We need a four-axis palletizing robot arm. Our dealers build end-of-line cells for feed, cement and drinks plants. Their customers now want to lift whole layers, so the arm must carry 500 kg, gripper included, and the tool always faces straight down. Plan on 300 a year. Pallets and conveyors stand all round, so it has to swing 180° both ways. Reach is at least 2.8 m from the swivel axis. At 1.8 m out, the tool face must go from floor level to 2 m up. I want 75°/s on the main axes and 170°/s at the tool with a load inertia of 150 kg m², repeating within ±0.5 mm. It's dusty and gets hosed near, so IP54. Keep it under 2.7 t, so a 3-tonne forklift can place it.

It drops onto our existing floor plates. From the swivel axis they take eight M20 screws, through 22 mm holes, at ±320/±270 and ±270/±320, two 20 H7 pins at ±220 fore and aft and 300 to the right, and a 12 H7 pin 320 forward and 320 left. Existing grippers need a 250 mm face with a 100 mm recess 10 deep, twelve M12 on a 200 circle and a 10 mm dowel 80 from the centre. Bring five air lines at 5 bar, a 24-core tool cable and a fieldbus cable to the wrist. Our 400 V cabinet stands apart and isn't your job.

Dealers service these on site, so a motor swap can't mean taking the arm apart, and greasing must be a grease-gun job. Factory cost should stay under €30,000 without the cabinet. We build heavy machinery, but we can't grind gear teeth after hardening, and final assembly is two people and a crane.

# The design

The load decides nearly everything, so I start with it. The payload weighs 4.9 kN, and I expect the wrist that carries it to weigh about 90 kg. Reach and height then set the arm lengths. With the shoulder 270 mm ahead of the swivel axis and 880 mm up, arms of 1,250 and 1,400 mm and a tool 250 mm ahead of the wrist pivot reach 3.16 m, with the arms opened to 170°. At 1.8 m out the tool face rises to 2.2 m. The extra reach is deliberate, because it keeps the daily work away from the stretched position, where the linkage is weakest.

**Keeping the tool level without a motor**

The tool has to face down in every position. I could tilt the wrist with a fifth drive. That drive would hold 500 × 9.81 × 0.25 = 1,230 N m all day, more than the 980 N m tool reducer is rated for, and it would need its own motor, reducer and amplifier. Two rods and a bell crank on the elbow do the same by parallelograms, and the cost target settles it in their favour.

The angles of the rod pins matter more than their radii. The front pins sit 560 mm out at 38°, so the rod keeps a lever of about 210 mm at both ends of the upper arm's travel. The rear pins sit 340 mm out at 155°, which leaves 116 mm with the lower arm fully back. With the wrist's weight, the tilting moment is 590 × 9.81 × 0.25 = 1,450 N m, so the rear rod carries 12.5 kN there. Welded square tube of 60 × 4 takes that easily: 12,500 / 855 = 15 MPa, and it buckles only above 200 kN.

**Two arm drives of one size**

A motor at the elbow would be the simple way to drive the upper arm. Its reducer and motor weigh 135 kg, which adds 1,650 N m to the shoulder with the lower arm level. I put both arm drives on the shoulder axis instead, facing outward. One turns the lower arm. The other turns a crank, and a drive link carries its motion up to a tail on the elbow housing.

Crank and tail are 460 mm long and set 5° off the arm's line. At 170° between the arms the link then has a lever of 119 mm, and at 21° it has 127 mm. A tail in line with the arm would leave 80 mm at full stretch. About 8.8 kN m of weight acts at the elbow, so the link carries 8.8 / 0.119 = 74 kN at full reach. At 2.8 m, level with the shoulder, the lever is already 420 mm.

I want the same 7,000 N m cycloidal reducer on both axes, since one type costs less to buy and to stock. Neither axis fits it unaided:

- The upper arm's 8.8 kN m is too much. A cast-iron counterweight on the crank brings it down to 5,900 N m.
- The lower arm needs 11,800 N m when level. To take off 4,800 N m with dead weight at 0.8 m would need 610 kg, which puts the robot near 2.8 t and over the limit. A spring balancer weighs about 170 kg.

The balancer's three nested springs pull with 13 kN at dead centre and 47 kN at full stroke. The worst place is near 55° forward. The load there is 11,800 × sin 55° = 9,670 N m and the springs give 25 kN × 124 mm = 3,100 N m, so about 6,550 N m is left for the drive.

Each arm motor gives 39 N m, and 39 × 225 × 0.8 = 7,000 N m. At 85°/s it turns at 3,190 rpm. Lifting then takes at most 6,550 / 225 / 0.8 = 36 N m, on the lower arm, against a short-time 60 N m. Twenty M16 screws on a 106 mm radius join each reducer to its link. At 102 kN of preload each and a friction of 0.12 they hold 26 kN m. The drive peaks at 17.5 kN m, and its brake can stop the arm with 72 × 225 / 0.8 = 20 kN m. That is more than the 17.5 kN m the reducer is given for, so its supplier must allow it in emergency stops, or the brake must be weaker.

**Swivel, gears and the last degree**

The cables must rise through the swivel's centre, so its reducer is hollow and the motor stands to one side. That calls for gears, and ours keep the play left by hardening. I therefore put them ahead of the reducer. Two meshes with 0.3 mm of play each, at the 153 mm radius of the centre gear, come to 0.6 / 153 / 37.34 × 3,160 = 0.33 mm at full reach. A gear after the reducer would give several millimetres from one mesh.

The total ratio is 224, so the 24 N m motor gives 4,300 N m, with 12,000 N m at peak. I estimate the loaded inertia at full reach at 8,100 kg m², so it comes up to 85°/s in about a second. The payload alone tilts the swivel with 15.5 kN m. The reducer's main bearings carry this, and the supplier has to confirm them for the whole moment under braking.

A fixed stop takes up some of the circle, so it can't allow 180° both ways. The stop here is a dog that swings 30° to either side and backs onto a block of soft aluminium, which crushes in an overrun.

The tool axis also has a hollow reducer, with 116:1 in all. Its 2,450 N m peak turns 150 kg m² up to 170°/s in about 0.2 s.

**Iron, aluminium and what is machined**

At 300 a year the patterns pay for themselves, and hollow castings spare us long welding and straightening. Base, head, arms, crank, link and bell crank are ductile iron, sand-cast, the hollow ones round cores, with 1.25° of draft on the faces that a pattern forms. The forearm has 12 mm walls. In a stop by the brake it sees 20 / 1.4 = 14.3 kN at the wrist and about 52 MPa at its root. Bearing bores that share an axis are finished in line, because a fork with misaligned bores would ruin its bearings.

The wrist housing is A356 aluminium. I expect about 40 kg; in iron it would be nearly 70 kg more, and the lower arm drive would then pass 7,000 N m.

The linkage's pins and the elbow shaft are 42CrMo4, hardened and ground. The gears are case-hardened 16MnCr5. Caps and the tool flange are turned C45, and sheet parts are cut by laser. Motors, reducers, bearings, seals and connectors are bought.

Taper rollers carry the link and rod pins. Elbow and wrist pivot get cylindrical rollers, since these put no thrust on the long ears of the two forks. Each pivot of the arms, link and rods is sealed and has a nipple. Old grease leaves by a relief valve, or past the outer seal on the elbow's left side, so a grease gun can't push the inner seals out.

**Cables that only bend and twist**

The harness is tied in the base and again on a post just under the shoulder, about 1 m along the cable. Half a turn is then about 180° per metre, and I buy cable good for 360°. From the post on, the nine lines to the wrist lie flat in free bows through shoulder, elbow and wrist. The wrist pivot has two short pins in place of a through shaft, which leaves its middle open for them.

**Building and servicing it**

The swivel unit goes together first. Lower arm, crank and balancer are joined on the bench and craned between the cheeks as one unit, and the reducers are pushed in from outside. Elbow housing, bell crank, link, forearm, counterweight, wrist and rods follow, then the harness. A spacer in the front rod levels the tool flange. Each motor comes out with its pinion or input gear once its screws are undone. For an arm motor, the arm has to be locked first, because the brake goes with it and a prop alone won't do: with no payload, the upper arm's 8.8 − 4.9 × 1.4 = 1.9 kN m is less than the counterweight's 2.9 kN m, and it swings up. So lower arm and crank each have a lock to the head, which fits with the lower arm upright and the upper arm 35° below level. An M24 screw of class 12.9 goes through a boss on the head into a tapped hole, 80 mm long for the lower arm and 140 mm for the crank, and holds both ways. At full load it bears at most 6,550 / 0.248 or 5,900 / 0.224, which is 26 kN each. Across the 7 mm gap that bends it with 26 kN × 12 mm = 310 N m, or 380 MPa of the 1,080 that it stands. Both screws come in the service kit and aren't drawn. The cabinet stays locked off while one is in, because a drive at its peak would bend it.

A failed motor can't bring its arm to the lock. Payload and gripper then come off, and two one-tonne chain hoists hold the arm from both sides and move it while its brake is released. The empty lower arm pulls with at most (11.8 − 4.9 × 1.25) / 1.25 = 4.5 kN at the elbow, and the upper arm with less.

**Check against the brief**

- Payload 500 kg: not yet shown. The arm drives hold at most 5,900 and 6,550 N m of their 7,000, but the lower arm's 6% in hand rests on estimated weights and spring forces, so the first castings must be weighed and the springs measured. The swivel's bearings are still to be confirmed by the supplier.
- Reach: met, 3.16 m. Height at 1.8 m out: met, floor level to 2.2 m.
- Swing of 180° both ways: met; the stop acts just beyond.
- Speeds: met at 85 and 195°/s, but full speed with full load is short-time duty for the arm motors, and their heating over a working cycle has to be worked out. Load inertia: met.
- Repeatability ±0.5 mm: to be tested; the swivel's gears use ±0.17 mm of it, and the reducers' lost motion, a figure to get from their suppliers, comes on top.
- Mass: met, 2,390 kg. Placing by forklift: open; the foot has M20 holes for transport brackets, but these aren't in the model yet, and the load centre must be checked against the truck's rating. IP54: to be tested.
- Floor plate and gripper face: met, with the brief's hole patterns and diameters. Air lines and tool cable: met, by five 10 mm hoses and 24 cores with earth. Fieldbus: open; a tube of 12 mm bore is there, but the cable to draw through it has still to be chosen and added.
- Motor swap on site: met, for the arm motors with their arms locked to the head. Greasing with a gun: met, but draining the tool drive's reducer needs the gripper off.
- Assembly by two people and a crane: to be tested on the first build.
- Cost: not costed; suppliers' prices and our own hours must be added up before release. Passive levelling, one arm drive used twice and cast links serve it.

The stops of all three main axes must change before release. Full load, reach and speed together bring an estimated 8.9 kJ into the swivel stop, which absorbs only part of it before the lug passes the dog. A failed brake may be what causes the overrun, so the stop must be made and tested to absorb all of it and the drive's push. The rubber pads and buffer that stop the lower and upper arm are for slow contact, not full speed. They must become absorbers that stop either arm, loaded, from 85°/s, which may cost a few degrees of range. Until then this need is missed: the stroke, force and room of each absorber have to be worked out, and the model still has the old stops on all three axes.

I accept some weak spots. The two arms can't use their whole ranges independently, since the angle between them stays within 21° to 170°. The fieldbus tube bends tighter than the cables when the arm is nearly folded, so it is corrugated. The first heavy castings need an ultrasonic check for shrink voids.

design.py (build123d, millimetres) builds the pieces and their assembly, and ends with product, the parts list, where each made piece names the folder of its shop programs. Its other words: bodies: what moves as one, the first standing still; joins: how the copies of a body hold; joints: a tree, each at 0 in the pose drawn; stops: copies that meet at the end of a range; loops: pins that close a linkage; couples: gears, screws, belts and cables; followers: pushed along until they touch; springs: their two ends; cables: drawn only; order: each copy with the way it comes from, and how far; show: about six seconds of the product at work; stands: false if it is held, hung or bolted down; mounted: what a wall, door or bench holds; pushed: stays until it is moved on; part_of: the larger machine; yearly: how many are made in a year; spec: the ratings, loads, sizes and flows of such a product; drives: what moves each axis; tools: tool points with their payload. Part 1 of 5:

FILE: design.py
"""Four-axis palletizing robot, 500 kg payload. x forward, y to the robot's left, z up."""
import math
from collections import defaultdict, namedtuple
from contextlib import contextmanager
from functools import cache

from build123d import *


# ---------------------------------------------------------------- axes and linkage
SHOULDER_X, SHOULDER_Z = 270, 880
LOWER_ARM, UPPER_ARM = 1250, 1400
TOOL_X, TOOL_Z = 250, -300  # tool face from the wrist pivot
POSE_L, POSE_U = -30, 9.5  # lower arm forward of upright, upper arm above level
FOLDED = 20.5  # between the arms, on the stop pad
RANGE_S, RANGE_L, RANGE_U, RANGE_T = (-180, 180), (-45, 90), (-120, 15.5), (-360, 360)


def polar(radius, degrees):
    return radius * math.cos(math.radians(degrees)), radius * math.sin(math.radians(degrees))


def circle(radius, angles):
    return [polar(radius, a) for a in angles]


TAIL = polar(460, 175)  # drive link pins, from shoulder and elbow
REAR_PIN = polar(340, 155)  # rear rod pins, from shoulder and elbow
FRONT_PIN = polar(560, 38)  # front rod pins, from elbow and wrist pivot
SPRING_PIN_R, SPRING_PIN_ANGLE = 155, 192  # dead centre with the lower arm 14 degrees forward, which keeps the springs' stroke to 137
SPRING_PIN = polar(SPRING_PIN_R, SPRING_PIN_ANGLE)  # balancer pin in the lower arm's foot
TRUNNION = (-333, 900)
LINK_Y, FRONT_ROD_Y, REAR_ROD_Y, BALANCER_Y = -100, 175, 416, 150  # the rear rod passes outside the left motor plate's screw heads

# ---------------------------------------------------------------- base and swivel
FOOT_H, DRUM_R, BASE_H = 42, 256, 185
FLOOR_PLATE = 25  # heights count from the sole, which stands on the cell's tapped floor plate; the plate is left out
ANCHORS = [(sx * a, sy * b) for a, b in ((320, 270), (270, 320)) for sx in (1, -1) for sy in (1, -1)]
SLING_HOLES = [(sx * a, sy * b) for a, b in ((286, 231), (248, 268)) for sx in (1, -1) for sy in (1, -1)]  # M20, for the transport brackets
BLOCK_TOP, BLOCK_SCREWS = 395, [(-268, -168), (-232, -207)]  # M20, for a hoist ring; screws keep the threads clean
BOX_X, BOX_TOP, PANEL_Z, PANEL_W, PANEL_H, PANEL_T = -516, 318, 164, 250, 304, 5
PANEL_SCREWS = [(u, v) for u in (-115, 115) for v in (-140, -39, 65, 140)]
DOG_X, DOG_T, DOG_SWING, DOG_HUB_R, DOG_TIP_R, DOG_LENGTH, DOG_PIVOT_D = -490, 25, 30, 26, 12, 90, 32
DOG_GROUND = 0.4  # comes off each face of the rolled plate, which leaves the dog 1 of end play under its screw's head
CRUSH_SIDE, CRUSH_STATION = 45, 52  # a block behind each flank of the swung dog, and its middle from the pivot
LUG_REACH, LUG_TIP_R, LUG_Z = 428, 14, 320
S_CARRIER_Z, HEAD_Z, RIM_R, RIM_TOP = 179, 285, 360, 315
DECK_Z, DOME_TOP = 372, 392  # seat of the motor stand and top of the gear chamber
S_MOTOR_ANGLE, S_MOTOR_Z, S_GEAR_Z, S_GEAR_W = 259, 560, 324, 25
S_MODULE, S_PINION, S_IDLER, S_WHEEL = 3, 17, 46, 102
IDLER_R = S_MODULE * (S_WHEEL + S_IDLER) / 2
S_MOTOR_R = IDLER_R + S_MODULE * (S_IDLER + S_PINION) / 2
STAND_PLAN = [(128, -60, 20), (155, -104, 20), (305, -104, 30), (378, -45, 30), (378, 45, 30), (305, 104, 30), (155, 104, 20), (128, 60, 20)]
STAND_SEAT_PLAN = [(125, -62), (153, -107), (305, -107), (381, -46), (381, 46), (312, 99), (228, 86), (172, 104), (150, 104), (125, 62)]  # its waist lets the spindle pass the cheek
STAND_SCREWS, STAND_DOWELS, STAND_T = [(u, v) for u in (165, 288) for v in (-84, 84)], [(200, -92), (345, 50)], 20

# ---------------------------------------------------------------- shoulder
CARRIER_R_Y, CARRIER_L_Y = -176, 205  # output faces of the two reducers
RIGHT_CHEEK_R, LEFT_CHEEK_R = 210, 222
CHEEK_FROM, CHEEK_TO, CHEEK_RIM = 64, 151, 18  # along the axis from the output face
CASE_D, CASE_FLANGE, CASE_PROUD = 395, 45, 13  # the reducer's flange stands proud of the cheek, so that the motor plate bears on it alone
PLATE_R, PLATE_T, PLATE_PAD = 196, 20, 55
HUB_R, HUB_DEPTH, HUB_ROOM, HUB_PILOT = 190, 59, 336, 9
CRANK_Y, CRANK_ARM_Y, FOOT_Y, LEG_Y = -148, -162, -144, 176  # inner faces of the crank's hub and arm, outer face of the lower arm's right leg and inner face of its left one
FOOT_BORE, FOOT_W, HUB_BORE, HUB_PAD_R = 48, 65, 166, 117.5  # depths to the foot bearing's shoulder and through the foot; the pad under the output screws
STOP_HOLES = range(-15, 136, 15)
BUFFER_H, STOP_PAD_H = 30, 10
L_STOP_ANGLE, L_STOP_TOP, L_STOP_Y, L_STOP_PLAY = 66, 727, (102, 294), 1  # the lower arm's abutment in the head: its lower face below level, its top at the cheek, its ends
L_LUG_R, L_LUG_Y = 240, (180, 262)  # the lug on the arm's hub that meets it from below
WEIGHT_X, WEIGHT_FLANGE = -600, 35
WEIGHT_SCREWS, WEIGHT_DOWELS = [(y, z) for y in (-205, -275) for z in (-100, -200)], [(-240, -100), (-240, -200)]
BALANCER_R, BALANCER_REAR, BALANCER_FRONT, BARREL_MOUTH, NOSE_T = 151, -222, 318, 266, 18
BRACKET_IN, BRACKET_OUT, TRUNNION_IN = 154, 210, 167  # from the balancer's middle

# ---------------------------------------------------------------- arms, pivots and wrist
ELBOW_R, ELBOW_IN, ELBOW_OUT, LUG_IN, LUG_OUT = 88, 108, 165, 45, 102
BELL_FROM, BELL_TO, BELL_R = 195, 310, 80
JOINT_X, JOINT_T = 270, 25  # flange between elbow housing and forearm
JOINT_SCREWS, JOINT_DOWELS = [(y, z) for z in (9, 185) for y in range(-70, 71, 28)], [(-68, 40), (68, 152)]
CLEVIS_IN, CLEVIS_OUT, CLEVIS_R, LINK_T = 25, 70, 62, 44
WRIST_IN, WRIST_OUT, WRIST_R = 120, 164, 68
BOSS_R, BOSS_W, EYE_W, EYE_R, EYE_GAP = 56, 75, 30, 42, 5
ROD_A, ROD_WALL, EYE_REACH, ROD_FLANGE_T = 60, 4, 95, 15
ROD_FLANGE_SCREWS, ROD_FLANGE_DOWELS, EYE_SPIGOT = [(u, v) for u in (-48, 48) for v in (-50, 50)], [(0, -50), (0, 50)], 12
T_CARRIER_Z, WRIST_FLOOR, WRIST_DECK, T_MOTOR_Z, T_GEAR_Z, T_GEAR_W = -267, -200, -122, -50, -178, 18
T_MODULE, T_PINION, T_WHEEL = 2, 24, 76
T_MOTOR_R = T_MODULE * (T_PINION + T_WHEEL) / 2
BRACKET_Y, BRACKET_SCREWS = 45, [(235, 148), (345, 148), (235, -60), (325, -60)]

# ---------------------------------------------------------------- bought units: bore, outside, width
PIVOT_BEARING, LINK_BEARING, BELL_BEARING = (45, 75, 20, 15.5), (50, 90, 32, 24.5), (70, 110, 25, 19)  # taper rollers, with the width of the cup
ELBOW_BEARING, WRIST_BEARING = (80, 125, 34), (45, 75, 23)  # cylindrical rollers, which put no thrust on the long ears of these two forks
FOOT_BEARING, TRUNNION_BEARING = (240, 300, 28), (50, 72, 23)
S_WHEEL_BEARING, T_WHEEL_BEARING, PINION_BEARING, IDLER_BEARING = (130, 165, 18), (80, 100, 10), (60, 95, 18), (30, 62, 24)
T_PINION_BEARING, T_PINION_SEAT = (55, 80, 13), 90  # its shoulder lies so far under the motor, and its middle 35.5 over the mesh
TIGHT = 0.03  # interference of a bearing ring on its seat; twice that for the two largest rings and the pressed pins
SLIDING = 0.02  # g6, under the link pins' cones: their load keeps its line along the link, so they don't creep, and they go on without a press
SHIM = 1  # the pack that sets a pair of roller bearings
PIVOT_ROOM, LINK_ROOM, ELBOW_ROOM, ROD_ABUTMENT, BELL_ABUTMENT = 68, 80, 114, 52, 78  # bores of what bears on an outer ring, and outsides of what bears on a cone: they leave the cages free
S_PILOTS, ARM_PILOTS, T_PILOTS = (340, 410), (288, 328), (196, 216)  # H7 bores for each reducer's carrier and case, which are h7
ROD_SEAL, SHAFT_SEAL, BELL_SEAL, ROD_WIPER = (55, 70, 8), (80, 100, 10), (80, 105, 10), (45, 55, 7)
LINK_SEALS, WRIST_SEALS = [(70, 90, 8), (60, 90, 8)], [(62, 75, 10)] * 2  # from right to left, as in all pairs
ELBOW_SEALS, FOOT_SEALS = [(90, 125, 12), (105, 125, 12)], [(270, 300, 15), (240, 270, 15)]
LINK_FITS, WRIST_FITS, ELBOW_FITS = (62,), (56,), (92, 95)  # a pin's seats step down toward its leading end, so that each passes the bores before its own
COLLAR_SUNK = 3  # a pin's collar stops in a counterbore, where the face is left as cast
INPUT_SEAL, T_INPUT_SEAL, S_TUBE_SEAL, T_TUBE_SEAL = (60, 80, 8), (55, 85, 8), (110, 140, 12), (66, 90, 10)
DIAMOND_PINS = {20: (14, 12, 12), 12: (10, 6, 9), 10: (10, 6, 9), 8: (10, 6, 9)}  # DIN 6321 C by the head's diameter: its height, the shank's diameter and length
Motor = namedtuple("Motor", "side length body brake pilot pitch screw shaft shaft_length key")
ARM_MOTOR = Motor(180, 309, 185, 89, 114.3, 200, 12, 35, 58, 10)
S_MOTOR = Motor(180, 240, 115, 85, 114.3, 200, 12, 35, 58, 10)
T_MOTOR = Motor(130, 195, 100, 58, 110, 145, 8, 24, 55, 8)

# ---------------------------------------------------------------- screws
PITCH = {3: 0.5, 4: 0.7, 5: 0.8, 6: 1, 8: 1.25, 10: 1.5, 12: 1.75, 16: 2, 20: 2.5, 24: 3}
TAP_DRILL = {3: 2.5, 4: 3.3, 5: 4.2, 6: 5, 8: 6.8, 10: 8.5, 12: 10.2, 16: 14, 20: 17.5, 24: 21}
CLEARANCE = {3: 3.4, 4: 4.5, 5: 5.5, 6: 6.6, 8: 9, 10: 11, 12: 13.5, 16: 17.5, 20: 22}
HEAD = {3: 5.5, 4: 7, 5: 8.5, 6: 10, 8: 13, 10: 16, 12: 18, 16: 24, 20: 30}
POINT, JIG_POINT = 140, 118  # angles of the carbide drills, and of the jig's twist drills
CAP_T, CAP_SPIGOT, WASHER_T = 10, 4, 8
ROD_CUPS, BELL_CUPS = (35, 44), (51, 74)  # from the cap's face to the backs of two cups that stand back to back


def evenly(count, first=0):
    return [first + k * 360 / count for k in range(count)]


def groups(first, offsets):
    return [a + o for a in evenly(3, first) for o in offsets]


S_CARRIER_SCREWS, S_CARRIER_DOWEL = circle(127, groups(0, (-28, 0, 28))), circle(150, [14])  # the pilot centres, and a diamond pin only clocks
S_CASE_SCREWS, S_TUBE_SCREWS, S_WHEEL_SCREWS = circle(229, evenly(18, 10)), circle(78, evenly(6)), circle(81, evenly(6))
ARM_CASE_SCREWS = circle(177, evenly(24))
# 20 M16 hold 26 kN m by friction at their least preload, and the brake stops an arm with 20. The pilot centres; one relieved dowel only clocks
ARM_CARRIER_SCREWS, ARM_CARRIER_DOWEL = circle(106, range(-152, 153, 16)), circle(106, [180])
T_CASE_SCREWS = circle(119, [a for a in evenly(16) if a not in (90, 270)])
T_CARRIER_SCREWS, T_TUBE_SCREWS, T_WHEEL_SCREWS = circle(80, groups(45, (-30, -10, 10, 30))), circle(42, evenly(6, 30)), circle(51, evenly(6))
T_CARRIER_DOWEL, T_DRAINS = circle(62, [165]), circle(60, evenly(4, 25))
S_DRAIN_R, S_DRAIN_ANGLE = 153, 90  # old grease leaves each upright reducer through its carrier
CAP_SCREWS, ELBOW_CAP_SCREWS, BELL_CAP_SCREWS = circle(47, evenly(6)), circle(75, evenly(6)), circle(68, evenly(4, 45))
LINK_CAP_SCREWS = circle(53.5, evenly(6))
TRUNNION_SCREWS, LID_SCREWS, NOSE_SCREWS = circle(55, evenly(4, 45)), circle(142, evenly(8, 22.5)), circle(142, evenly(12, 15))
SIDE_COVER_SCREWS = [(u, v) for u in (-58, 58) for v in (-48, 48)]
HORN_COVER_SCREWS = [(u, v) for u in (-26, 26) for v in (-24, 24)]
WINDOW_SCREWS = [(98, 660), (268, 660), (98, 505), (205, 545)]


# ---------------------------------------------------------------- sketches and plain forms
Eye = namedtuple("Eye", "u v r")  # an outline runs round this circle
OUT = {"+X": (1, 0, 0), "-X": (-1, 0, 0), "+Y": (0, 1, 0), "-Y": (0, -1, 0), "+Z": (0, 0, 1), "-Z": (0, 0, -1)}


def plan(z):
    return Plane.XY.offset(z)


def side(y):
    return Plane.XZ.offset(-y)


def front(x):
    return Plane.YZ.offset(x)


def facing(x, y, z, out):
    """A place on a face, its z pointing out of the metal."""
    return Location(Plane((x, y, z), x_dir=OUT["+Y" if "X" in out else "+X"], z_dir=OUT[out]))


def spots(at, points, z=0):
    return [at * Pos(u, v, z) for u, v in points]


FLIP = Rot(180, 0, 0)


def outline(corners, plane=Plane.XY):
    """A face from corners (u, v), rounded corners (u, v, radius) and Eyes."""
    corners = list(corners)
    if sum(a[0] * b[1] - b[0] * a[1] for a, b in zip(corners, corners[1:] + corners[:1])) < 0:
        corners.reverse()
    own = lambda c: c.r if isinstance(c, Eye) else 0
    headings = [math.atan2(b[1] - a[1], b[0] - a[0]) + math.asin((own(a) - own(b)) / math.dist(a[:2], b[:2])) for a, b in zip(corners, corners[1:] + corners[:1])]
    right = lambda h: Vector(math.sin(h), -math.cos(h))
    arcs = []
    for c, come, go in zip(corners, headings[-1:] + headings[:-1], headings):
        centre, turn = Vector(*c[:2]), (go - come + math.pi) % math.tau - math.pi
        if isinstance(c, Eye):
            r, turn = c.r, turn % math.tau
        else:
            r = math.copysign(c[2], turn) if len(c) > 2 else 0
            centre -= right(come + turn / 2) * (r / math.cos(turn / 2))
        arcs.append([plane.from_local_coords(centre + right(come + turn * f) * r) for f in ((0, 0.5, 1) if r else (0,))])
    edges = []
    for arc, following in zip(arcs, arcs[1:] + arcs[:1]):
        edges += [Edge.make_three_point_arc(*arc)] if len(arc) > 1 else []
        edges += [Edge.make_line(arc[-1], following[0])] if (arc[-1] - following[0]).length > 1e-6 else []
    return Face(Wire(edges))


def oblong(u0, u1, v0, v1, r=0):
    return [(u0, v0, r), (u1, v0, r), (u1, v1, r), (u0, v1, r)]


def disc(radius, plane):
    return Face(Wire.make_circle(radius, plane))


DRAFT = 1.25  # degrees from the parting, on the faces that a pattern forms; cores form the others
LEAN = math.tan(math.radians(DRAFT))


def leaning(sketch, way, angle=DRAFT):
    prism = Solid.extrude(sketch, way)
    sides = [f for f in prism.faces() if abs(f.normal_at().dot(way.normalized())) < 0.5]
    return prism.draft(sides, Plane(sketch.center(), z_dir=way), angle)


def pad(sketch, way, edge=0, ends=(0, -1), parting=None):
    """A sketch drawn out along way, the rims of its ends rounded. Its sides lean in from the mould's parting plane, if one is given."""
    length, along = Vector(way).length, Vector(way).normalized()
    with BuildPart() as block:
        if parting is None:
            extrude(sketch, length, dir=along)
        else:
            level = min(max((parting.origin - sketch.center()).dot(along), 0), length)
            add([leaning(sketch.moved(Pos(along * level)), along * reach) for reach in (-level, length - level) if abs(reach) > 1e-3])
        if edge:
            faces = block.faces().sort_by(Axis((0, 0, 0), way))
            fillet([e for k in ends for e in faces[k].edges()], edge)
    return block.part


def slab(corners, y0, y1, edge=0, ends=(0, -1), parting=None):
    return pad(outline(corners, side(y0)), (0, y1 - y0, 0), edge, ends, parting)


def deck(corners, z0, z1, edge=0, ends=(0, -1), parting=None):
    return pad(outline(corners, plan(z0)), (0, 0, z1 - z0), edge, ends, parting)


def web(corners, x0, x1, edge=0, ends=(0, -1), parting=None):
    return pad(outline(corners, front(x0)), (x1 - x0, 0, 0), edge, ends, parting)


def barrel(centre, r, y0, y1, edge=0, ends=(0, -1), parting=None):
    return pad(disc(r, Plane((centre[0], y0, centre[1]), x_dir=(0, 0, -1), z_dir=(0, 1, 0))), (0, y1 - y0, 0), edge, ends, parting)


def drum(r, z0, z1, edge=0, centre=(0, 0), ends=(0, -1), parting=None):
    return pad(disc(r, Plane((*centre, z0))), (0, 0, z1 - z0), edge, ends, parting)


def block(x0, x1, y0, y1, z0, z1, edge=0):
    solid = Solid.make_box(x1 - x0, y1 - y0, z1 - z0, Plane((x0, y0, z0)))
    return solid.fillet(edge, solid.edges()) if edge else solid


def half_section(points):
    """Corners (radius, z), to be revolved about z."""
    return outline(points, Plane.XZ)


def spun(points):
    return Solid.revolve(half_section(points), 360, Axis.Z)


def eased(rows, count):
    """Rows at even steps of their first number, on curves that never overshoot the given rows."""
    rates = [[(v - u) / (b[0] - a[0]) for u, v in zip(a, b)] for a, b in zip(rows, rows[1:])]
    slopes = [rates[0], *([2 * p * q / (p + q) if p * q > 0 else 0 for p, q in zip(a, b)] for a, b in zip(rates, rates[1:])), rates[-1]]
    for i in range(count):
        s = rows[0][0] + (rows[-1][0] - rows[0][0]) * i / (count - 1)
        k = max(j for j in range(len(rows) - 1) if rows[j][0] <= s + 1e-9)
        h = rows[k + 1][0] - rows[k][0]
        t = (s - rows[k][0]) / h
        yield [(1 + 2 * t) * (1 - t) ** 2 * a + t * (1 - t) ** 2 * h * p + t * t * (3 - 2 * t) * b + t * t * (t - 1) * h * q for a, b, p, q in zip(rows[k], rows[k + 1], slopes[k], slopes[k + 1])]


def ridged(u0, u1, v0, v1, r, plane, parting):
    """A rounded oblong on a plane, two of whose sides fall away from the parting line."""
    if parting is None:
        return oblong(u0, u1, v0, v1, r)
    u, v, _ = plane.to_local_coords(parting.origin)
    if abs(parting.z_dir.dot(plane.x_dir)) > 0.5:
        near, far = (u - u0) * LEAN, (u1 - u) * LEAN
        return [(u0, v0 + near, r), (u, v0), (u1, v0 + far, r), (u1, v1 - far, r), (u, v1), (u0, v1 - near, r)]
    near, far = (v - v0) * LEAN, (v1 - v) * LEAN
    return [(u0 + near, v0, r), (u1 - near, v0, r), (u1, v), (u1 - far, v1, r), (u0 + far, v1, r), (u0, v)]


def trunk(plane, rows, wall=0, parting=None):
    """A loft through rounded oblongs (place, u0, u1, v0, v1, radius); with wall, the room inside it."""
    sections = [outline(ridged(u0 + wall, u1 - wall, v0 + wall, v1 - wall, max(r - wall, 8) if wall else r, plane(s), parting), plane(s)) for s, u0, u1, v0, v1, r in rows]
    return Solid.make_loft([f.outer_wire() for f in sections], ruled=True)


# ---------------------------------------------------------------- machined features; z of each place points out of the metal
Seat = namedtuple("Seat", "at steps faced rim", defaults=((), True, ()))  # a milled face, and bores (diameter, depth) in it; rim: the outline of a narrow land
Drilled = namedtuple("Drilled", "at d depth thread reamed sink point", defaults=(0, False, None, POINT))
LEAD_IN = 1


def tapped(places, size, engaged):
    return [Drilled(at, size, engaged + 5 * PITCH[size], engaged + 2 * PITCH[size]) for at in places]


def tapped_through(places, size, thick):
    return [Drilled(at, size, thick + 5 * PITCH[size], thick + 2 * PITCH[size]) for at in places]


def cleared(places, size, thick, sunk=0):
    return [Drilled(at, CLEARANCE[size], thick + 1, sink=(HEAD[size] + (2 if size > 6 else 1), sunk) if sunk else None) for at in places]


def reamed(places, d, depth):
    return [Drilled(at, d, depth, reamed=True) for at in places]


def diamond_hole(at, d):
    _, shank, length = DIAMOND_PINS[d]
    return Drilled(at, shank, length + 3, reamed=True)


def pin_holes(places, d, depth):
    """For a round dowel and a diamond pin."""
    return [*reamed(places[:1], d, depth), diamond_hole(places[1], d)]


def jigged(drilled):
    return [h._replace(point=JIG_POINT) for h in drilled]


@cache
def seat_form(steps):
    points, top = [(0, 0)], 0
    for d, depth in steps:
        points += [(d / 2 + LEAD_IN, -top), (d / 2, -top - LEAD_IN), (d / 2, -depth)]
        top = depth
    return spun(points + [(0, -top)])


@cache
def hole_form(d, depth, thread, sink, point):
    core = TAP_DRILL[d] if thread else d
    points = [(0, 0), (sink[0] / 2, 0), (sink[0] / 2, -sink[1]), (d / 2, -sink[1])] if sink else [(0, 0), (d / 2, 0)]
    points += [(d / 2, -thread), (core / 2, -thread)] if thread else []
    return spun(points + [(core / 2, -depth), (0, -depth - core / 2 / math.tan(math.radians(point / 2)))])


def bores(seats):
    return [seat_form(tuple(s.steps)).moved(s.at) for s in seats if s.steps]


def holes(drilled):
    return [hole_form(h.d, h.depth, h.thread, h.sink, h.point).moved(h.at) for h in drilled]


def machined(casting, seats, drilled):
    with BuildPart() as piece:
        add(casting)
        for bore in bores(seats):
            add(bore, mode=Mode.SUBTRACT)
        if drilled:
            add(holes(drilled), mode=Mode.SUBTRACT)
    return piece.part


def clevis_seat(at, lug, bearing=LINK_BEARING):
    return Seat(at, [(bearing[1], lug + 1)])


def boss_seat(at):
    return Seat(at, [(PIVOT_BEARING[1], ROD_CUPS[1] + PIVOT_BEARING[3]), (ROD_SEAL[1], BOSS_W - 1.5)])


def run_out(at, d, length):
    """A cast recess at the far end of a bore, for the cutter to run out in."""
    return drum(d / 2 + 3, -length - 3, 2 - length).moved(at)


def cap_holes(*places, screws=CAP_SCREWS):
    return [h for at in places for h in tapped(spots(at, screws), 6, 12)]


def radial(at, radius, degrees, z):
    """A place on a round face about z of at."""
    return at * Rot(0, 0, degrees) * Pos(radius, 0, z) * Rot(0, 90, 0)


def vent(at, radius, degrees, depth):
    """The place of a relief valve on a boss along y, beyond the bearing from its nipple; degrees run from x toward z"""
    return radial(at, radius, -degrees * round(Plane(at).z_dir.Y), -depth)


def link_vents(faces, degrees):
    return [vent(at, CLEVIS_R, degrees, CAP_SPIGOT + LINK_BEARING[3] + 4) for at in faces]


def boss_vent(at, degrees, radius=BOSS_R):
    return vent(at, radius, degrees, ROD_CUPS[1] + PIVOT_BEARING[3] + 2.8)


def vent_holes(places, wall):
    return [Drilled(at, 6, wall + 3, 10) for at in places]


TONGUE_W, TONGUE_T, TONGUE_ROOT, TONGUE_TIP = 80, 12, -50, 15
RISER_HALF, BUNDLE_HALF = 28, 10.5  # half the harness's thickness: it is round where the swivel twists it, and flat where elbow and wrist bend it


def bridge(at, half, span):
    """A bar across a hollow, with a tongue along the harness, which is tied to it on each side of a joint"""
    w = TONGUE_W / 2
    return deck([(TONGUE_ROOT, -span), (-30, -span), (-30, -w, 6), (TONGUE_TIP, -w, 6), (TONGUE_TIP, w, 6), (-30, w, 6), (-30, span), (TONGUE_ROOT, span)], half, half + TONGUE_T, 3).moved(at)


def motor_screws(motor):
    return circle(motor.pitch / 2, evenly(4, 45))


# ================================================================ castings
MIDDLE, LEVEL = side(0), plan(0)  # where most of the moulds part
CRANK_PARTING, WEIGHT_PARTING, ELBOW_PARTING, BELL_PARTING = side(-176), side(-245), side(-56), side(240)

# ---------------------------------------------------------------- base
FOOT_PLAN = [(-350, -350, 18), (-285, -350, 12), (-272, -360, 12), (-185, -360, 12), (-142, -298, 20), (0, -345, 380), (142, -298, 20), (250, -350, 20), (350, -350, 25), (350, -255, 20), (320, -198, 20),
             (320, -90, 20), (360, -50, 12), (360, 50, 12), (320, 90, 20), (320, 198, 20), (350, 255, 20), (350, 350, 25), (250, 350, 20), (142, 298, 20), (0, 345, 380), (-142, 298, 20), (-250, 350, 20), (-350, 350, 18)]
PANEL_AT = facing(BOX_X, 0, PANEL_Z, "-X") * Rot(0, 0, 180)
BASE_UNDER, EARTH_AT = facing(0, 0, 120, "-Z"), facing(-417, -76, 222, "-X")  # the earth screw's boss is left bare of paint
BASE_TIE = Pos(-315, 0, 81.5) * Rot(0, 0, 180)
DOG = Pos(DOG_X, 0, BOX_TOP)
DOG_FLANK = DOG_SWING - math.degrees(math.asin((DOG_HUB_R - DOG_TIP_R) / DOG_LENGTH))
CRUSH_BLOCKS = [DOG * Rot(0, 0, way * DOG_FLANK) * Pos(CRUSH_STATION, way * (DOG_HUB_R + CRUSH_SIDE / 2)) for way in (-1, 1)]
ABUTMENT = [(-428, 116, 4), (BOX_X + 2, 116, 4), (BOX_X + 2, 52, 4), *((*tuple((CRUSH_BLOCKS[1] * Pos(u, CRUSH_SIDE / 2 + v)).position)[:2], 4) for u, v in ((-34, -16), (-34, 0.5), (41, 0.5)))]
S_DRAIN_AT, BASE_DRAIN = Pos(*polar(S_DRAIN_R, S_DRAIN_ANGLE), S_CARRIER_Z), radial(Location(), DRUM_R + 1, S_DRAIN_ANGLE, 160)
BASE_SEATS = [Seat(facing(0, 0, 0, "-Z")), Seat(facing(0, 0, BASE_H, "+Z"), [(S_PILOTS[0], BASE_H - S_CARRIER_Z)])]
BASE_HOLES = [*cleared(spots(Pos(0, 0, FOOT_H), ANCHORS), 20, FOOT_H),  # floor face: 8 x 22 on 640 and 540, dowels 20 H7 and 12 H7
              *reamed(spots(Pos(0, 0, FOOT_H), [(220, -300), (-220, -300)]), 20, FOOT_H + 3), *reamed([Pos(320, 320, FOOT_H)], 12, FOOT_H + 3),
              *cleared(spots(BASE_UNDER, S_CARRIER_SCREWS), 20, S_CARRIER_Z - 120, sunk=4),
              *reamed(spots(Pos(0, 0, S_CARRIER_Z), S_CARRIER_DOWEL), 12, 17),
              *tapped_through(spots(Pos(0, 0, FOOT_H), SLING_HOLES), 20, FOOT_H), Drilled(BASE_DRAIN, 12, DRUM_R - S_DRAIN_R + 6, 16), Drilled(S_DRAIN_AT, 8, 19),
              *tapped(spots(PANEL_AT, PANEL_SCREWS), 6, 12), *tapped([EARTH_AT], 6, 9),
              *tapped_through([DOG], 24, 30), *tapped(CRUSH_BLOCKS, 8, 15)]


@cache
def cast_base():
    with BuildPart() as base:
        add(deck(FOOT_PLAN, 0, FOOT_H, 5, ends=(-1,), parting=LEVEL))
        revolve(half_section([(0, 20), (DRUM_R + 33, 20), (DRUM_R + 33, FOOT_H - 2), (DRUM_R + 3, FOOT_H + 2, 28), (DRUM_R, BASE_H, 5), (0, BASE_H)]), Axis.Z)
        add(slab([(BOX_X + 4, 12), (-200, 12), (-200, 152), (-395, 152, 12), (-395, 278, 10), (-422, 278, 6), (-422, BOX_TOP, 5), (BOX_X + 4, BOX_TOP)], -118, 118, 4))  # connector box
        add(web(oblong(-PANEL_W / 2 - 3, PANEL_W / 2 + 3, 10, BOX_TOP, 10), BOX_X, BOX_X + 22))
        add([deck([(x, way * y, r) for x, y, r in ABUTMENT], BOX_TOP - 8, BOX_TOP + DOG_T + 3, 3, ends=(-1,)) for way in (-1, 1)])  # abutments of the crush blocks
        add(spun([(0, -1), (283, -1), (283, 8), (230, 8, 8), (230, 140, 14), (175, 140, 8), (165, 120, 6), (90, 120), (90, BASE_H + 1), (0, BASE_H + 1)]), mode=Mode.SUBTRACT)
        for angle in (-112, -68, -24, 24, 68, 112):  # ribs under the deck
            add(slab([(150, 125), (234, 40), (234, 145), (150, 145)], -9, 9).rotate(Axis.Z, angle))
        add(slab([(BOX_X - 9, 28), (-190, 28), (-190, 118), (-240, 136, 30), (-411, 136, 14), (-411, 262, 10), (-448, 262, 8), (-448, 288, 8), (BOX_X - 9, 288)], -98, 98, 7), mode=Mode.SUBTRACT)
        add(slab([(-90, -20), (90, -20), (82, 12, 6), (-82, 12, 6)], -370, 370), mode=Mode.SUBTRACT)  # drain
        add([bridge(BASE_TIE, RISER_HALF, 104), drum(11, -10, 0).moved(EARTH_AT)])
    return base.part


def make_base():
    return machined(cast_base(), BASE_SEATS, BASE_HOLES)


# ---------------------------------------------------------------- swivel head
SHOULDER = (SHOULDER_X, SHOULDER_Z)
HEAD_ROWS = [(305, -305, 305, -300, 300, 296), (440, -305, 314, -300, 306, 286), (540, -305, 356, -306, 332, 192), (640, -305, 398, -310, 342, 100), (715, -305, 427, -310, 343, 48), (800, -305, 455, -310, 343, 25)]
HEAD_ROOM = [(326, -283, 283, -278, 278, 272), (440, -283, 291, -278, 283, 263), (540, -283, 331, -284, 304, 173), (625, -283, 367, -287, 312, 98), (690, -283, 393, -239, 268, 40), (720, -283, 404, -239, 268, 30)]
# A rib braces the open wall under the right cheek against the floor, which drains through the arch in its foot
CHEEK_RIB, CHEEK_RIB_X = [(-320, 300), (-240, 300), (-240, 348, 12), (-215, 348, 12), (-215, 300), (-130, 300), (-250, 710), (-320, 710)], (90, 110)
RIGHT_DRIVE, LEFT_DRIVE = facing(SHOULDER_X, CARRIER_R_Y, SHOULDER_Z, "-Y"), facing(SHOULDER_X, CARRIER_L_Y, SHOULDER_Z, "+Y")
TRUNNIONS = [facing(TRUNNION[0], BALANCER_Y + way * BRACKET_OUT, TRUNNION[1], out) for way, out in ((-1, "-Y"), (1, "+Y"))]
PAD = 2  # a machined face stands so far proud
ROD_FOOT = (SHOULDER_X + REAR_PIN[0], SHOULDER_Z + REAR_PIN[1])
BOSS_REACH = BOSS_W + EYE_GAP + EYE_W / 2  # from a boss's cap face to the middle of the rod
HEAD_BOSS = facing(ROD_FOOT[0], REAR_ROD_Y + BOSS_REACH, ROD_FOOT[1], "+Y")
HEAD_VENT, HOIST_AT = boss_vent(HEAD_BOSS, 90), Pos(-186, 356, 870)
HEAD_UNDER, STAND_AT = facing(0, 0, HEAD_Z, "-Z"), Pos(0, 0, DECK_Z) * Rot(0, 0, S_MOTOR_ANGLE)
WINDOW_AT, STOP_FLANGE_AT = facing(0, -316, 0, "-Y"), facing(SHOULDER_X, -275, SHOULDER_Z, "-Y")
HEAD_NIPPLE = Pos(*polar(140, 170), DECK_Z - 4)
# One abutment stops the lower arm just beyond both ends of its range: the arm's front lands on two pads on its top, and the hub's lug comes up under it
L_STOP = [*((SHOULDER_X + u, SHOULDER_Z + v, 8) for u, v in (polar(r, -L_STOP_ANGLE) for r in (196, 268))), (392, 664, 8), (445, 706, 8), (445, L_STOP_TOP, 8), (392, L_STOP_TOP, 8)]
FORWARD_PADS = spots(Pos(418, L_STOP_Y[1], L_STOP_TOP) * Rot(DRAFT, 0, 0), [(0, -122), (0, -166)])
# For a change of motor, an M24 screw locks the lower arm to the head, and another the crank, with the arms at these angles; at work the holes are empty
LOCK_L, LOCK_U = 0, -35
L_LOCK_R, L_LOCK_ANGLE, L_LOCK_Y = 248, 77.5, (CARRIER_L_Y + CHEEK_FROM, 312)
U_LOCK_R, U_LOCK_ANGLE, U_LOCK_Y = 224, -70, (-313, -217)
L_LOCK, U_LOCK = [(SHOULDER_X + u, SHOULDER_Z + v) for u, v in (polar(L_LOCK_R, L_LOCK_ANGLE), polar(U_LOCK_R, U_LOCK_ANGLE))]
ARM_LOCK, CRANK_LOCK = polar(L_LOCK_R, L_LOCK_ANGLE + LOCK_L), polar(U_LOCK_R, U_LOCK_ANGLE - LOCK_U)  # the tapped holes, from the shoulder
# A bent post on the gear chamber's roof holds the harness just under the shoulder, so that the swivel twists all of it from the base's tie up
POST_AT, POST_T, POST_BEND_R, POST_FOOT, POST_H, POST_TONGUE, POST_LEAN = Pos(105, 0, 373), 8, 10, 79, 334, 70, 45
POST_SCREWS, POST_DOWELS, POST_DOWEL_D = [(66, -27), (66, 27)], [(54, -12), (54, 12)], 8  # the screws go into the chamber's wall, so their holes stay blind
POST_CORNER, POST_DOWEL_HOLE, POST_TOP = 6, POST_DOWEL_D + 0.3, Pos(0, 0, POST_H) * Rot(0, POST_LEAN - 90, 0)
HEAD_TIE = POST_AT * POST_TOP * Pos(POST_TONGUE - TONGUE_TIP, 0, RISER_HALF) * FLIP
CHEEK_FACE = CHEEK_TO - CASE_PROUD
CHEEK_BORES = [(CASE_D + 2, CASE_FLANGE - CASE_PROUD), (ARM_PILOTS[1], CHEEK_FACE - CHEEK_FROM + 1)]
LEFT_RIM = CHEEK_RIM + CASE_PROUD
STAND_SEAT = Seat(STAND_AT * Pos(S_MOTOR_R, 0), rim=[(u - S_MOTOR_R, v) for u, v in STAND_SEAT_PLAN])
HEAD_SEATS = [Seat(HEAD_UNDER, [(S_PILOTS[1], 14)]), Seat(HEAD_UNDER * Pos(0, 0, -69), [(S_WHEEL_BEARING[1] - 2 * TIGHT, 19), (S_TUBE_SEAL[1], 35)], False), STAND_SEAT, Seat(POST_AT * Pos(POST_FOOT / 2, 0)),
              Seat(RIGHT_DRIVE * Pos(0, 0, CHEEK_FACE), CHEEK_BORES),
              Seat(LEFT_DRIVE * Pos(0, 0, CHEEK_FACE + LEFT_RIM), [(d, LEFT_RIM + depth) for d, depth in CHEEK_BORES], False),
              *(Seat(at, [(60, BRACKET_OUT - TRUNNION_IN + 1)]) for at in TRUNNIONS), boss_seat(HEAD_BOSS)]
HEAD_HOLES = [*tapped(spots(HEAD_UNDER, S_CASE_SCREWS), 12, 20), *tapped(spots(STAND_AT, STAND_SCREWS), 12, 20), *pin_holes(spots(STAND_AT, STAND_DOWELS), 10, 17),
              *(h for at in (RIGHT_DRIVE, LEFT_DRIVE) for h in tapped(spots(at, ARM_CASE_SCREWS, CHEEK_TO - CASE_FLANGE), 12, 22)),
              *(h for at in TRUNNIONS for h in tapped(spots(at, TRUNNION_SCREWS), 10, 20)), *cap_holes(HEAD_BOSS), *vent_holes([HEAD_VENT], BOSS_R - ROD_SEAL[1] / 2),
              *tapped_through(spots(STOP_FLANGE_AT, circle(231, STOP_HOLES)), 20, 35), *tapped(spots(WINDOW_AT, WINDOW_SCREWS), 6, 10),
              *tapped(spots(POST_AT, POST_SCREWS), 8, 17), *reamed(spots(POST_AT, POST_DOWELS), POST_DOWEL_D, 12),
              *tapped_through([HEAD_NIPPLE], 10, 14), *jigged(tapped([*spots(Pos(0, 0, BLOCK_TOP), BLOCK_SCREWS), HOIST_AT], 20, 30)), *tapped(FORWARD_PADS, 10, 12),
              Drilled(facing(L_LOCK[0], L_LOCK_Y[1], L_LOCK[1], "+Y"), 25, L_LOCK_Y[1] - L_LOCK_Y[0] + 1), Drilled(facing(U_LOCK[0], U_LOCK_Y[0], U_LOCK[1], "-Y"), 25, U_LOCK_Y[1] - U_LOCK_Y[0] + 1)]

@cache
def cast_swivel_head():
    right_in, left_in, foot_y = CARRIER_R_Y - CHEEK_FROM, CARRIER_L_Y + CHEEK_FROM, REAR_ROD_Y + BOSS_REACH
    with BuildPart() as head:
        add(trunk(plan, list(eased(HEAD_ROWS, 12))))
        add(slab([(78, 480, 10), (175, 490, 30), (300, 625, 30), (300, 677), (78, 677)], -316, -225, 4, ends=(0,)))  # rim of the cable window
        add(trunk(plan, HEAD_ROOM) - web(CHEEK_RIB, *CHEEK_RIB_X, 4), mode=Mode.SUBTRACT)
        add(web([(right_in, 900), (right_in, 700, 18), (left_in, 700, 18), (left_in, 900)], 70, 520), mode=Mode.SUBTRACT)  # the arm's foot swings here
        add(barrel(SHOULDER, 254, right_in + 2, -160, 25, ends=(0,)), mode=Mode.SUBTRACT)  # and the crank's stop lug here
        add(slab([(-400, 640), (75, 640, 40), (75, 900), (-400, 900)], -400, 302), mode=Mode.SUBTRACT)  # and the balancer here
        add(block(-420, 75, -420, -70, 330, 900, 14), mode=Mode.SUBTRACT)  # open corner for crank and swivel motor
        add(slab([(112, 525, 12), (175, 530, 15), (268, 630, 12), (268, 645), (112, 645, 12)], -330, -200), mode=Mode.SUBTRACT)  # cable window
        add(block(60, 150, 280, 380, 560, 615, 20), mode=Mode.SUBTRACT)  # cable way to the left motor
        revolve(half_section([(0, HEAD_Z), (250, HEAD_Z), (250, HEAD_Z + 4), (RIM_R - 3, HEAD_Z + 4), (RIM_R, HEAD_Z + 7), (RIM_R, RIM_TOP - 4), (RIM_R - 4, RIM_TOP), (312, RIM_TOP), (296, 328),
                              (196, 328), (190, 334), (187, DECK_Z - 12), (179, DECK_Z - 4), (98, DECK_Z - 4), (92, DOME_TOP), (0, DOME_TOP)]), Axis.Z)
        add(deck([(*corner, 15) for corner in STAND_SEAT_PLAN], -66, 0).moved(STAND_AT))  # seat of the motor stand
        for first, last, top in ((-42, 28, 345), (245, 295, 334), (65, 115, 334), (145, 170, 334), (190, 215, 334)):  # lugs on the rim
            add(Solid.revolve(half_section([(270, 300), (RIM_R - 2, 300), (RIM_R - 2, top, 6), (290, top), (270, 326)]), last - first, Axis.Z).rotate(Axis.Z, first))
        add(deck([(335, -65), Eye(LUG_REACH - LUG_TIP_R, 0, LUG_TIP_R), (335, 65)], LUG_Z, LUG_Z + DOG_T + 1))  # stop lug
        add(drum(20, 310, 339, 4, polar(332, -70), ends=(-1,)))  # boss on the lug beside the motor
        add(deck([(-300, -50, 8), (-300, -165, 10), (-245, -228, 10), (-205, -228, 10), (-205, -195, 10), (-245, -150, 20), (-245, -50, 8)], 305, BLOCK_TOP, 6, ends=(-1,)))  # lifting block
        add(deck(oblong(-286, -259, -146, -66, 10), 280, 378), mode=Mode.SUBTRACT)  # cored from below
        for y in (-45, 45, 130):
            add(spun([(0, 274), (15, 274), (18, 277), (18, 300), (0, 300)]).moved(Pos(math.sqrt(335 ** 2 - y * y), y)))
        for at, r, out in ((RIGHT_DRIVE, RIGHT_CHEEK_R, CHEEK_FACE), (LEFT_DRIVE, LEFT_CHEEK_R, CHEEK_TO + CHEEK_RIM)):  # cheeks
            add(spun([(0, CHEEK_FROM - 1), (r, CHEEK_FROM - 1), (r, out - 8), (r - 2.5, out - 2.5), (r - 8, out), (0, out)]).moved(at))
        add(slab(L_STOP, *L_STOP_Y, 3, ends=(0,), parting=side(L_STOP_Y[1])))
        add(slab([Eye(*L_LOCK, 28), *((SHOULDER_X + u, SHOULDER_Z + v) for u, v in circle(206, (L_LOCK_ANGLE - 12, L_LOCK_ANGLE + 12)))], *L_LOCK_Y, 4))  # lower arm's lock
        add(barrel(U_LOCK, 25, *U_LOCK_Y, 2))  # crank's lock
        add(barrel(SHOULDER, 252, -275, right_in, 6, ends=(0,)) & slab([SHOULDER, *((SHOULDER_X + u, SHOULDER_Z + v) for u, v in circle(500, (-24, 60, 145)))], -300, -200))  # flange for range stops
        add(slab([(268, 1110), (350, 1100), (345, 1168, 10), (275, 1168, 10)], -273, right_in - 2, 5))  # zero mark lug
        add(slab(oblong(294, 322, 1142, 1180, 5), -280, -265), mode=Mode.SUBTRACT)  # slot for the setting key
        right_bracket = BALANCER_Y - BRACKET_OUT + PAD, BALANCER_Y - BRACKET_IN
        add(slab([(-150, 322), (-150, 385, 20), (-257, 655, 60), Eye(*TRUNNION, 76), (-440, 700, 40), (-497, 680, 10), (-497, 640, 15), (-292, 428), (-292, 322)], *right_bracket, 5, ends=(0,)))  # down to the floor, against the springs' pull
        add(slab([(-312, 500, 18), (-312, 650, 15), (-455, 650, 12)], right_bracket[0] - 5, right_bracket[0] + 18), mode=Mode.SUBTRACT)
        add(slab([(-190, 575, 20), (60, 625), (100, 830), (-225, 830, 40), Eye(*TRUNNION, 76), (-300, 660, 40)], BALANCER_Y + BRACKET_IN, BALANCER_Y + BRACKET_OUT - PAD, 5, ends=(-1,)))
        add([drum(70.5, -10, 0).moved(at) for at in TRUNNIONS])  # pads of the trunnion pins
        add(slab([Eye(*TRUNNION, 58), (TRUNNION[0] + 60, 1000), (TRUNNION[0] - 60, 1000)], BALANCER_Y - TRUNNION_IN, BALANCER_Y + TRUNNION_IN), mode=Mode.SUBTRACT)  # way in for the barrel's bosses
        add(deck(oblong(POST_T + POST_BEND_R, POST_FOOT, -TONGUE_W / 2, TONGUE_W / 2, 12), -17, 0).moved(POST_AT))  # pad of the harness post
        add(trunk(plan, [(560, -130, 20, 305, 322, 6), (640, -170, 45, 310, 352, 12), (835, -190, 55, 310, foot_y - 55, 14), (895, -135, 55, 330, foot_y - 5, 14)]))  # shelf of the rear rod
        add(trunk(plan, [(680, -140, 15, 285, 338, 12), (830, -150, 20, 285, foot_y - 90, 12), (862, -120, 20, 285, foot_y - 63, 12)]), mode=Mode.SUBTRACT)
        add(slab([(0, 690, 14), (135, 690, 14), (135, 810), (0, 810, 14)], 240, 322, 10) - barrel(SHOULDER, LEFT_CHEEK_R + 2, 230, 330), mode=Mode.SUBTRACT)  # cored behind the cheek
        add(drum(27, -90, 0, 5).moved(HOIST_AT))  # for the second hoist ring
        add(slab([(-128, 870), (48, 870), Eye(*ROD_FOOT, BOSS_R - 4)], foot_y - BOSS_W + 6, foot_y - 8, 8))
        add(spun([(0, -BOSS_W), (BOSS_R - 2, -BOSS_W), (BOSS_R, 2 - BOSS_W), (BOSS_R, -2), (BOSS_R - 2, 0), (0, 0)]).moved(HEAD_BOSS))
        add(run_out(HEAD_BOSS, ROD_SEAL[1], BOSS_W), mode=Mode.SUBTRACT)
        add(spun([(0, 280), (165, 280), (165, 351), (162, 354), (66, 354), (66, 400), (0, 400)]), mode=Mode.SUBTRACT)  # gear chamber
        add(deck([Eye(IDLER_R, 0, 77), Eye(S_MOTOR_R, 0, 40)], 318 - DECK_Z, 9, 3, ends=(0,)).moved(STAND_AT), mode=Mode.SUBTRACT)
        add(drum(25, 311 - DECK_Z, 0, 3, (IDLER_R, 0), ends=(0,)).moved(STAND_AT), mode=Mode.SUBTRACT)  # under the idler pin's head
    return head.part


def make_swivel_head():
    return machined(cast_swivel_head(), HEAD_SEATS, HEAD_HOLES)


STAND_H = S_MOTOR_Z - DECK_Z
STAND_TOP, STAND_OUTLET = Pos(S_MOTOR_R, 0, STAND_H), Pos(200, -55, STAND_T)
STAND_SEATS = [Seat(facing(S_MOTOR_R, 0, 0, "-Z"), [(PINION_BEARING[1] - TIGHT, 22)]), Seat(facing(IDLER_R, 0, 0, "-Z"), [(30, STAND_T + 7)], False),
               Seat(STAND_TOP, [(S_MOTOR.pilot, 6), (INPUT_SEAL[1], 24)])]
STAND_HOLES = [*cleared(spots(Pos(0, 0, STAND_T), STAND_SCREWS), 12, STAND_T), *reamed(spots(FLIP, [(u, -v) for u, v in STAND_DOWELS]), 10, STAND_T + 3),
               *tapped_through(spots(STAND_TOP, motor_screws(S_MOTOR)), 12, 24), *tapped_through([STAND_OUTLET], 10, STAND_T)]


@cache
def cast_swivel_motor_stand():
    with BuildPart() as stand:
        add(deck(STAND_PLAN, 0, STAND_T, 5, ends=(-1,)))
        add(drum(36, 10, STAND_T + 6, 3, (IDLER_R, 0)))
        add(spun([(0, 10), (57, 10), (57, 105, 40), (84, 150, 15), (84, STAND_H - 10), (0, STAND_H - 10)]).moved(Pos(S_MOTOR_R, 0)))
        add(deck(oblong(-91, 91, -91, 91, 18), -24, 0, 3, ends=(0,)).moved(STAND_TOP))
        for angle in evenly(4):  # ribs
            add(slab([(40, -135), (56, -135), (88, -60, 20), (88, -12), (40, -12)], -9, 9, 4).moved(STAND_TOP * Rot(0, 0, angle)))
        add(drum(36, -5, STAND_H + 5, 0, (S_MOTOR_R, 0)), mode=Mode.SUBTRACT)
        add([drum(11, STAND_T + 60, STAND_H + 5, 0, p) for p in STAND_SCREWS[2:]], mode=Mode.SUBTRACT)  # ways for the driver
    return stand.part


def make_swivel_motor_stand():
    return machined(cast_swivel_motor_stand(), STAND_SEATS, STAND_HOLES)


PLATE_NIPPLE, PLATE_OUTLET = Pos(0, 128, PLATE_T), Pos(0, -128, PLATE_T)
PLATE_SEATS = [Seat(FLIP, [(300, 5)]), Seat(Pos(0, 0, PLATE_PAD), [(ARM_MOTOR.pilot, 6), (INPUT_SEAL[1], 30)])]
PLATE_HOLES = [*cleared(spots(Pos(0, 0, PLATE_T), ARM_CASE_SCREWS), 12, PLATE_T, sunk=7), *tapped(spots(Pos(0, 0, PLATE_PAD), motor_screws(ARM_MOTOR)), 12, 22), *tapped_through([PLATE_NIPPLE, PLATE_OUTLET], 10, PLATE_T)]


@cache
def cast_motor_plate():
    with BuildPart() as plate:
        add(drum(PLATE_R, 0, PLATE_T, 5, ends=(-1,), parting=LEVEL))
        add(deck(oblong(-93, 93, -93, 93, 17), 10, PLATE_PAD, parting=LEVEL))
        fillet(plate.edges(Select.NEW), 6)
        add(drum(35, -5, PLATE_PAD + 5), mode=Mode.SUBTRACT)
    return plate.part


def make_motor_plate():
    return machined(cast_motor_plate(), PLATE_SEATS, PLATE_HOLES)


# ---------------------------------------------------------------- lower arm, from the shoulder axis, z along the arm
LOWER_ROWS = [(60, -42, 148, -150, 222, 26), (200, -38, 148, -150, 210, 26), (300, -37, 147, -150, 188, 26), (410, -36, 146, -147, 163, 26), (520, -35, 144, -135, 142, 26), (890, -35, 137, -135, 135, 26),
              (1040, -35, 134, -152, 152, 24), (1140, -36, 112, -161, 161, 22), (1230, -45, 78, -161, 161, 20)]
LOWER_WALL, FORK_ROOT = 15, 1050
ELBOW = (0, LOWER_ARM)
ELBOW_EARS = [facing(0, way * ELBOW_OUT, LOWER_ARM, out) for way, out in ((-1, "-Y"), (1, "+Y"))]
FOOT_AT, HUB_AT = facing(0, FOOT_Y, 0, "-Y"), facing(0, CARRIER_L_Y, 0, "+Y") * Rot(0, 0, 180 - SPRING_PIN_ANGLE)  # the gap in the ring of screws lies at the balancer's pin
SPRING_PIN_AT = facing(SPRING_PIN[0], CARRIER_L_Y, SPRING_PIN[1], "+Y")
BACK_COVER_AT, ARM_BUFFER_AT, FOOT_BUFFER_AT = facing(-42, 0, 625, "-X") * Rot(0, 0, 90), facing(-30, -118, 975, "-X"), facing(-12, -195, 290, "-X")
L_LUG_AT = Rot(0, L_STOP_ANGLE - RANGE_L[0], 0) * Pos(0, 0, -STOP_PAD_H - L_STOP_PLAY)
BACKWARD_PADS = spots(L_LUG_AT * Pos(L_LUG_R - 23, L_LUG_Y[0]) * Rot(-DRAFT, 0, 0), [(0, 20), (0, 62)])
LOWER_TIE = Pos(55.3, 0, 620) * Rot(0, -90, 0) * FLIP
FOOT_NIPPLE = radial(FOOT_AT, HUB_R + 2, 20, -(FOOT_SEALS[0][2] + FOOT_BORE - FOOT_BEARING[2]) / 2)  # between the outer seal and the bearing
FOOT_VENT = vent(FOOT_AT, HUB_R + 2, -80, (FOOT_SEALS[0][2] + FOOT_BORE - FOOT_BEARING[2]) / 2)
ELBOW_SEAL_DEPTH = ELBOW_OUT - ELBOW_IN - 1
ELBOW_VENT, ELBOW_NIPPLE = (vent(at, ELBOW_R + 0.6, 130, CAP_SPIGOT + ELBOW_BEARING[2] + 3) for at in ELBOW_EARS)  # between bearing and seal; the left side purges past its outer seal
HUB_BORES = [(HUB_ROOM, HUB_DEPTH - HUB_PILOT), (ARM_PILOTS[0], HUB_DEPTH)]
PIN_BOSS_Y, PIN_HEAD_ROOM, PIN_HEAD_SUNK = BALANCER_Y + 15, 60, 5
# The walls thicken toward the foot. At the top the core narrows to the harness's slot, so that the fork's ears grow out of a closed wall
LOWER_ROOM = [(105, -32, 141, -120, 186, 55), (200, -31, 141, -128, 188, 55), (300, -33, 143, -145, 184, 42), *LOWER_ROWS[3:-3],
              (960, -35, 135, -134, 134, 32), (1000, -35, 128, -116, 116, 38), (1022, -35, 100, -86, 86, 38), (1036, -35, 60, -70, 70, 30), (1065, -35, 56, -70, 70, 30)]
HUB_SEAT = Seat(HUB_AT * Pos(0, 0, HUB_DEPTH), HUB_BORES)
HUB_PAD = Seat(HUB_AT * Pos(0, 0, LEG_Y - PAD - CARRIER_L_Y) * FLIP)
HUB_T = CARRIER_L_Y - LEG_Y + PAD
LOWER_SEATS = [Seat(FOOT_AT, [(FOOT_BEARING[1] - 2 * TIGHT, FOOT_BORE), (FOOT_SEALS[1][1], FOOT_W + 1)]), HUB_SEAT,
               Seat(SPRING_PIN_AT * Pos(0, 0, HUB_DEPTH), [(PIN_HEAD_ROOM, HUB_DEPTH + PIN_HEAD_SUNK), (50, HUB_DEPTH + CARRIER_L_Y - PIN_BOSS_Y + 1)], False), *(Seat(at, [(ELBOW_BEARING[1], ELBOW_OUT - ELBOW_IN + 1)]) for at in ELBOW_EARS)]
LOWER_HOLES = [*cleared(spots(HUB_PAD.at, ARM_CARRIER_SCREWS), 16, HUB_T), *reamed(spots(HUB_AT, ARM_CARRIER_DOWEL), 12, HUB_T + 3),
               *vent_holes([FOOT_NIPPLE, FOOT_VENT], HUB_R + 2 - FOOT_BEARING[1] / 2), *vent_holes([ELBOW_VENT, ELBOW_NIPPLE], ELBOW_R - ELBOW_BEARING[1] / 2),
               *(h for at in ELBOW_EARS for h in tapped(spots(at, ELBOW_CAP_SCREWS), 8, 13)), *tapped(spots(BACK_COVER_AT, SIDE_COVER_SCREWS), 6, 9), *tapped([ARM_BUFFER_AT, FOOT_BUFFER_AT, *BACKWARD_PADS], 10, 12),
               *tapped([facing(ARM_LOCK[0], L_LUG_Y[1], ARM_LOCK[1], "+Y")], 24, 30)]


@cache
def cast_lower_arm():
    scoop = lambda wall: trunk(plan, [(690 - 4 * wall, 146, 300, -75 - wall, 75 + wall, 12), (800, 116 - wall, 300, -104 - wall, 104 + wall, 14), (1086, 39 - wall, 300, -107 - wall, 107 + wall, 14)])
    with BuildPart() as arm:
        add(trunk(plan, LOWER_ROWS, parting=MIDDLE))
        add(barrel((0, 0), HUB_R, CARRIER_L_Y - 20, CARRIER_L_Y + HUB_DEPTH, 5))
        add(barrel(SPRING_PIN, 46, LEG_Y, CARRIER_L_Y + 2, 3))
        add(slab([(-12, 140), (120, 140), (120, 290, 20), (85, 340, 15), (-12, 340, 12)], -155, -137, 4, ends=(0,)))  # stop for the crank
        add(slab([(-12, 258, 6), (118, 258, 6), (118, 290, 15), (85, 338, 15), (-12, 338, 10)], -228, -140, 5))
        add(barrel((0, 0), HUB_R + 6, -170, FOOT_Y + 2), mode=Mode.SUBTRACT)  # clears the crank's hub
        add(barrel((0, 0), HUB_R + 2, FOOT_Y, CARRIER_L_Y - 1, 8))
        add(slab([(180, 0), (L_LUG_R, 0, 4), (L_LUG_R - 2, -30, 12), (160, -80)], *L_LUG_Y, parting=MIDDLE).moved(L_LUG_AT))  # stop lug
        add([barrel(ELBOW, ELBOW_R + 1, y0, y1, 4, parting=MIDDLE) for y0, y1 in ((-ELBOW_OUT, 8 - ELBOW_IN), (ELBOW_IN - 8, ELBOW_OUT))])
        add(slab(oblong(-12, 45, LOWER_ARM + 65, LOWER_ARM + 118, 6), -ELBOW_IN - 22, -ELBOW_IN - 2, 3, parting=MIDDLE))  # zero mark lug
        add(slab([(-30, 205), (-72, 235, 14), (-72, 285, 14), (-30, 285)], -130, -96, 6))  # lug for the transport lock
        add(barrel(ARM_LOCK, 26, 185, L_LUG_Y[1], 3, ends=(-1,), parting=MIDDLE))  # boss for the lock to the head
        add(web(oblong(-64, 64, 548, 702, 16), -42, -25))  # seat of the back cover
        add(trunk(plan, LOWER_ROOM, LOWER_WALL, MIDDLE) - scoop(LOWER_WALL), mode=Mode.SUBTRACT)
        add(block(-28, 2, -134, -84, 930, 1020, 4))
        add(web(oblong(-180, -94, 944, 1006, 12), -50, -30), mode=Mode.SUBTRACT)  # seat of the buffer that the upper arm's tail meets
        add(scoop(0), mode=Mode.SUBTRACT)  # the upper arm folds into this
        add(web([(-ELBOW_IN, 1400), (-ELBOW_IN, FORK_ROOT, 30), (ELBOW_IN, FORK_ROOT, 30), (ELBOW_IN, 1400)], -150, 200), mode=Mode.SUBTRACT)
        add(barrel((0, 0), 172, -112, LEG_Y, 10), mode=Mode.SUBTRACT)
        add(slab([(-260, 230), (-100, 200), (-55, 150), (60, -60), (120, -260), (-260, -260)], -111, LEG_Y - 1), mode=Mode.SUBTRACT)  # open to the balancer rod and the harness
        add(web([(-52, 102, 30), (-52, -30, 25), (-108, -60, 25), (-108, -220), (142, -220), (142, -55, 25), (52, -30, 25), (52, 102, 30)], 60, 220), mode=Mode.SUBTRACT)  # front window
        add(barrel((0, 0), 175, -130, FOOT_Y + FOOT_W, 8, ends=(-1,)))  # holds the bearing and the inner seal
        add(barrel((0, 0), HUB_PAD_R, LEG_Y - PAD, LEG_Y + 10))
        add(barrel(SPRING_PIN, 36, PIN_BOSS_Y, LEG_Y + 10, 3, ends=(0,)))
        add(barrel((0, 0), HUB_BORE / 2, 160, 300), mode=Mode.SUBTRACT)
        add(web(oblong(-38, 38, 580, 670, 14), -60, -10), mode=Mode.SUBTRACT)
        add(bridge(LOWER_TIE, BUNDLE_HALF, 130))
        add([barrel(lip, 9, -60, 60, 3) for lip in ((-22, 176), (-28, FORK_ROOT), (42, FORK_ROOT))])  # beads on the lips that the harness leans on
        for z in (444, LOWER_ARM - 444):  # notches for the drive link's eyes
            add(spun([(0, -170), (124 + 170 * LEAN, -170), (124, 0), (124 + 170 * LEAN, 170), (0, 170)]).moved(facing(-150, 0, z, "+Y") * Rot(0, 0, 180)), mode=Mode.SUBTRACT)
    return arm.part


def make_lower_arm():
    return machined(cast_lower_arm(), LOWER_SEATS, LOWER_HOLES)


# ---------------------------------------------------------------- crank and counterweight, from the shoulder axis
def clevis(centre):
    return [facing(centre[0], LINK_Y + way * CLEVIS_OUT, centre[1], out) for way, out in ((-1, "-Y"), (1, "+Y"))]
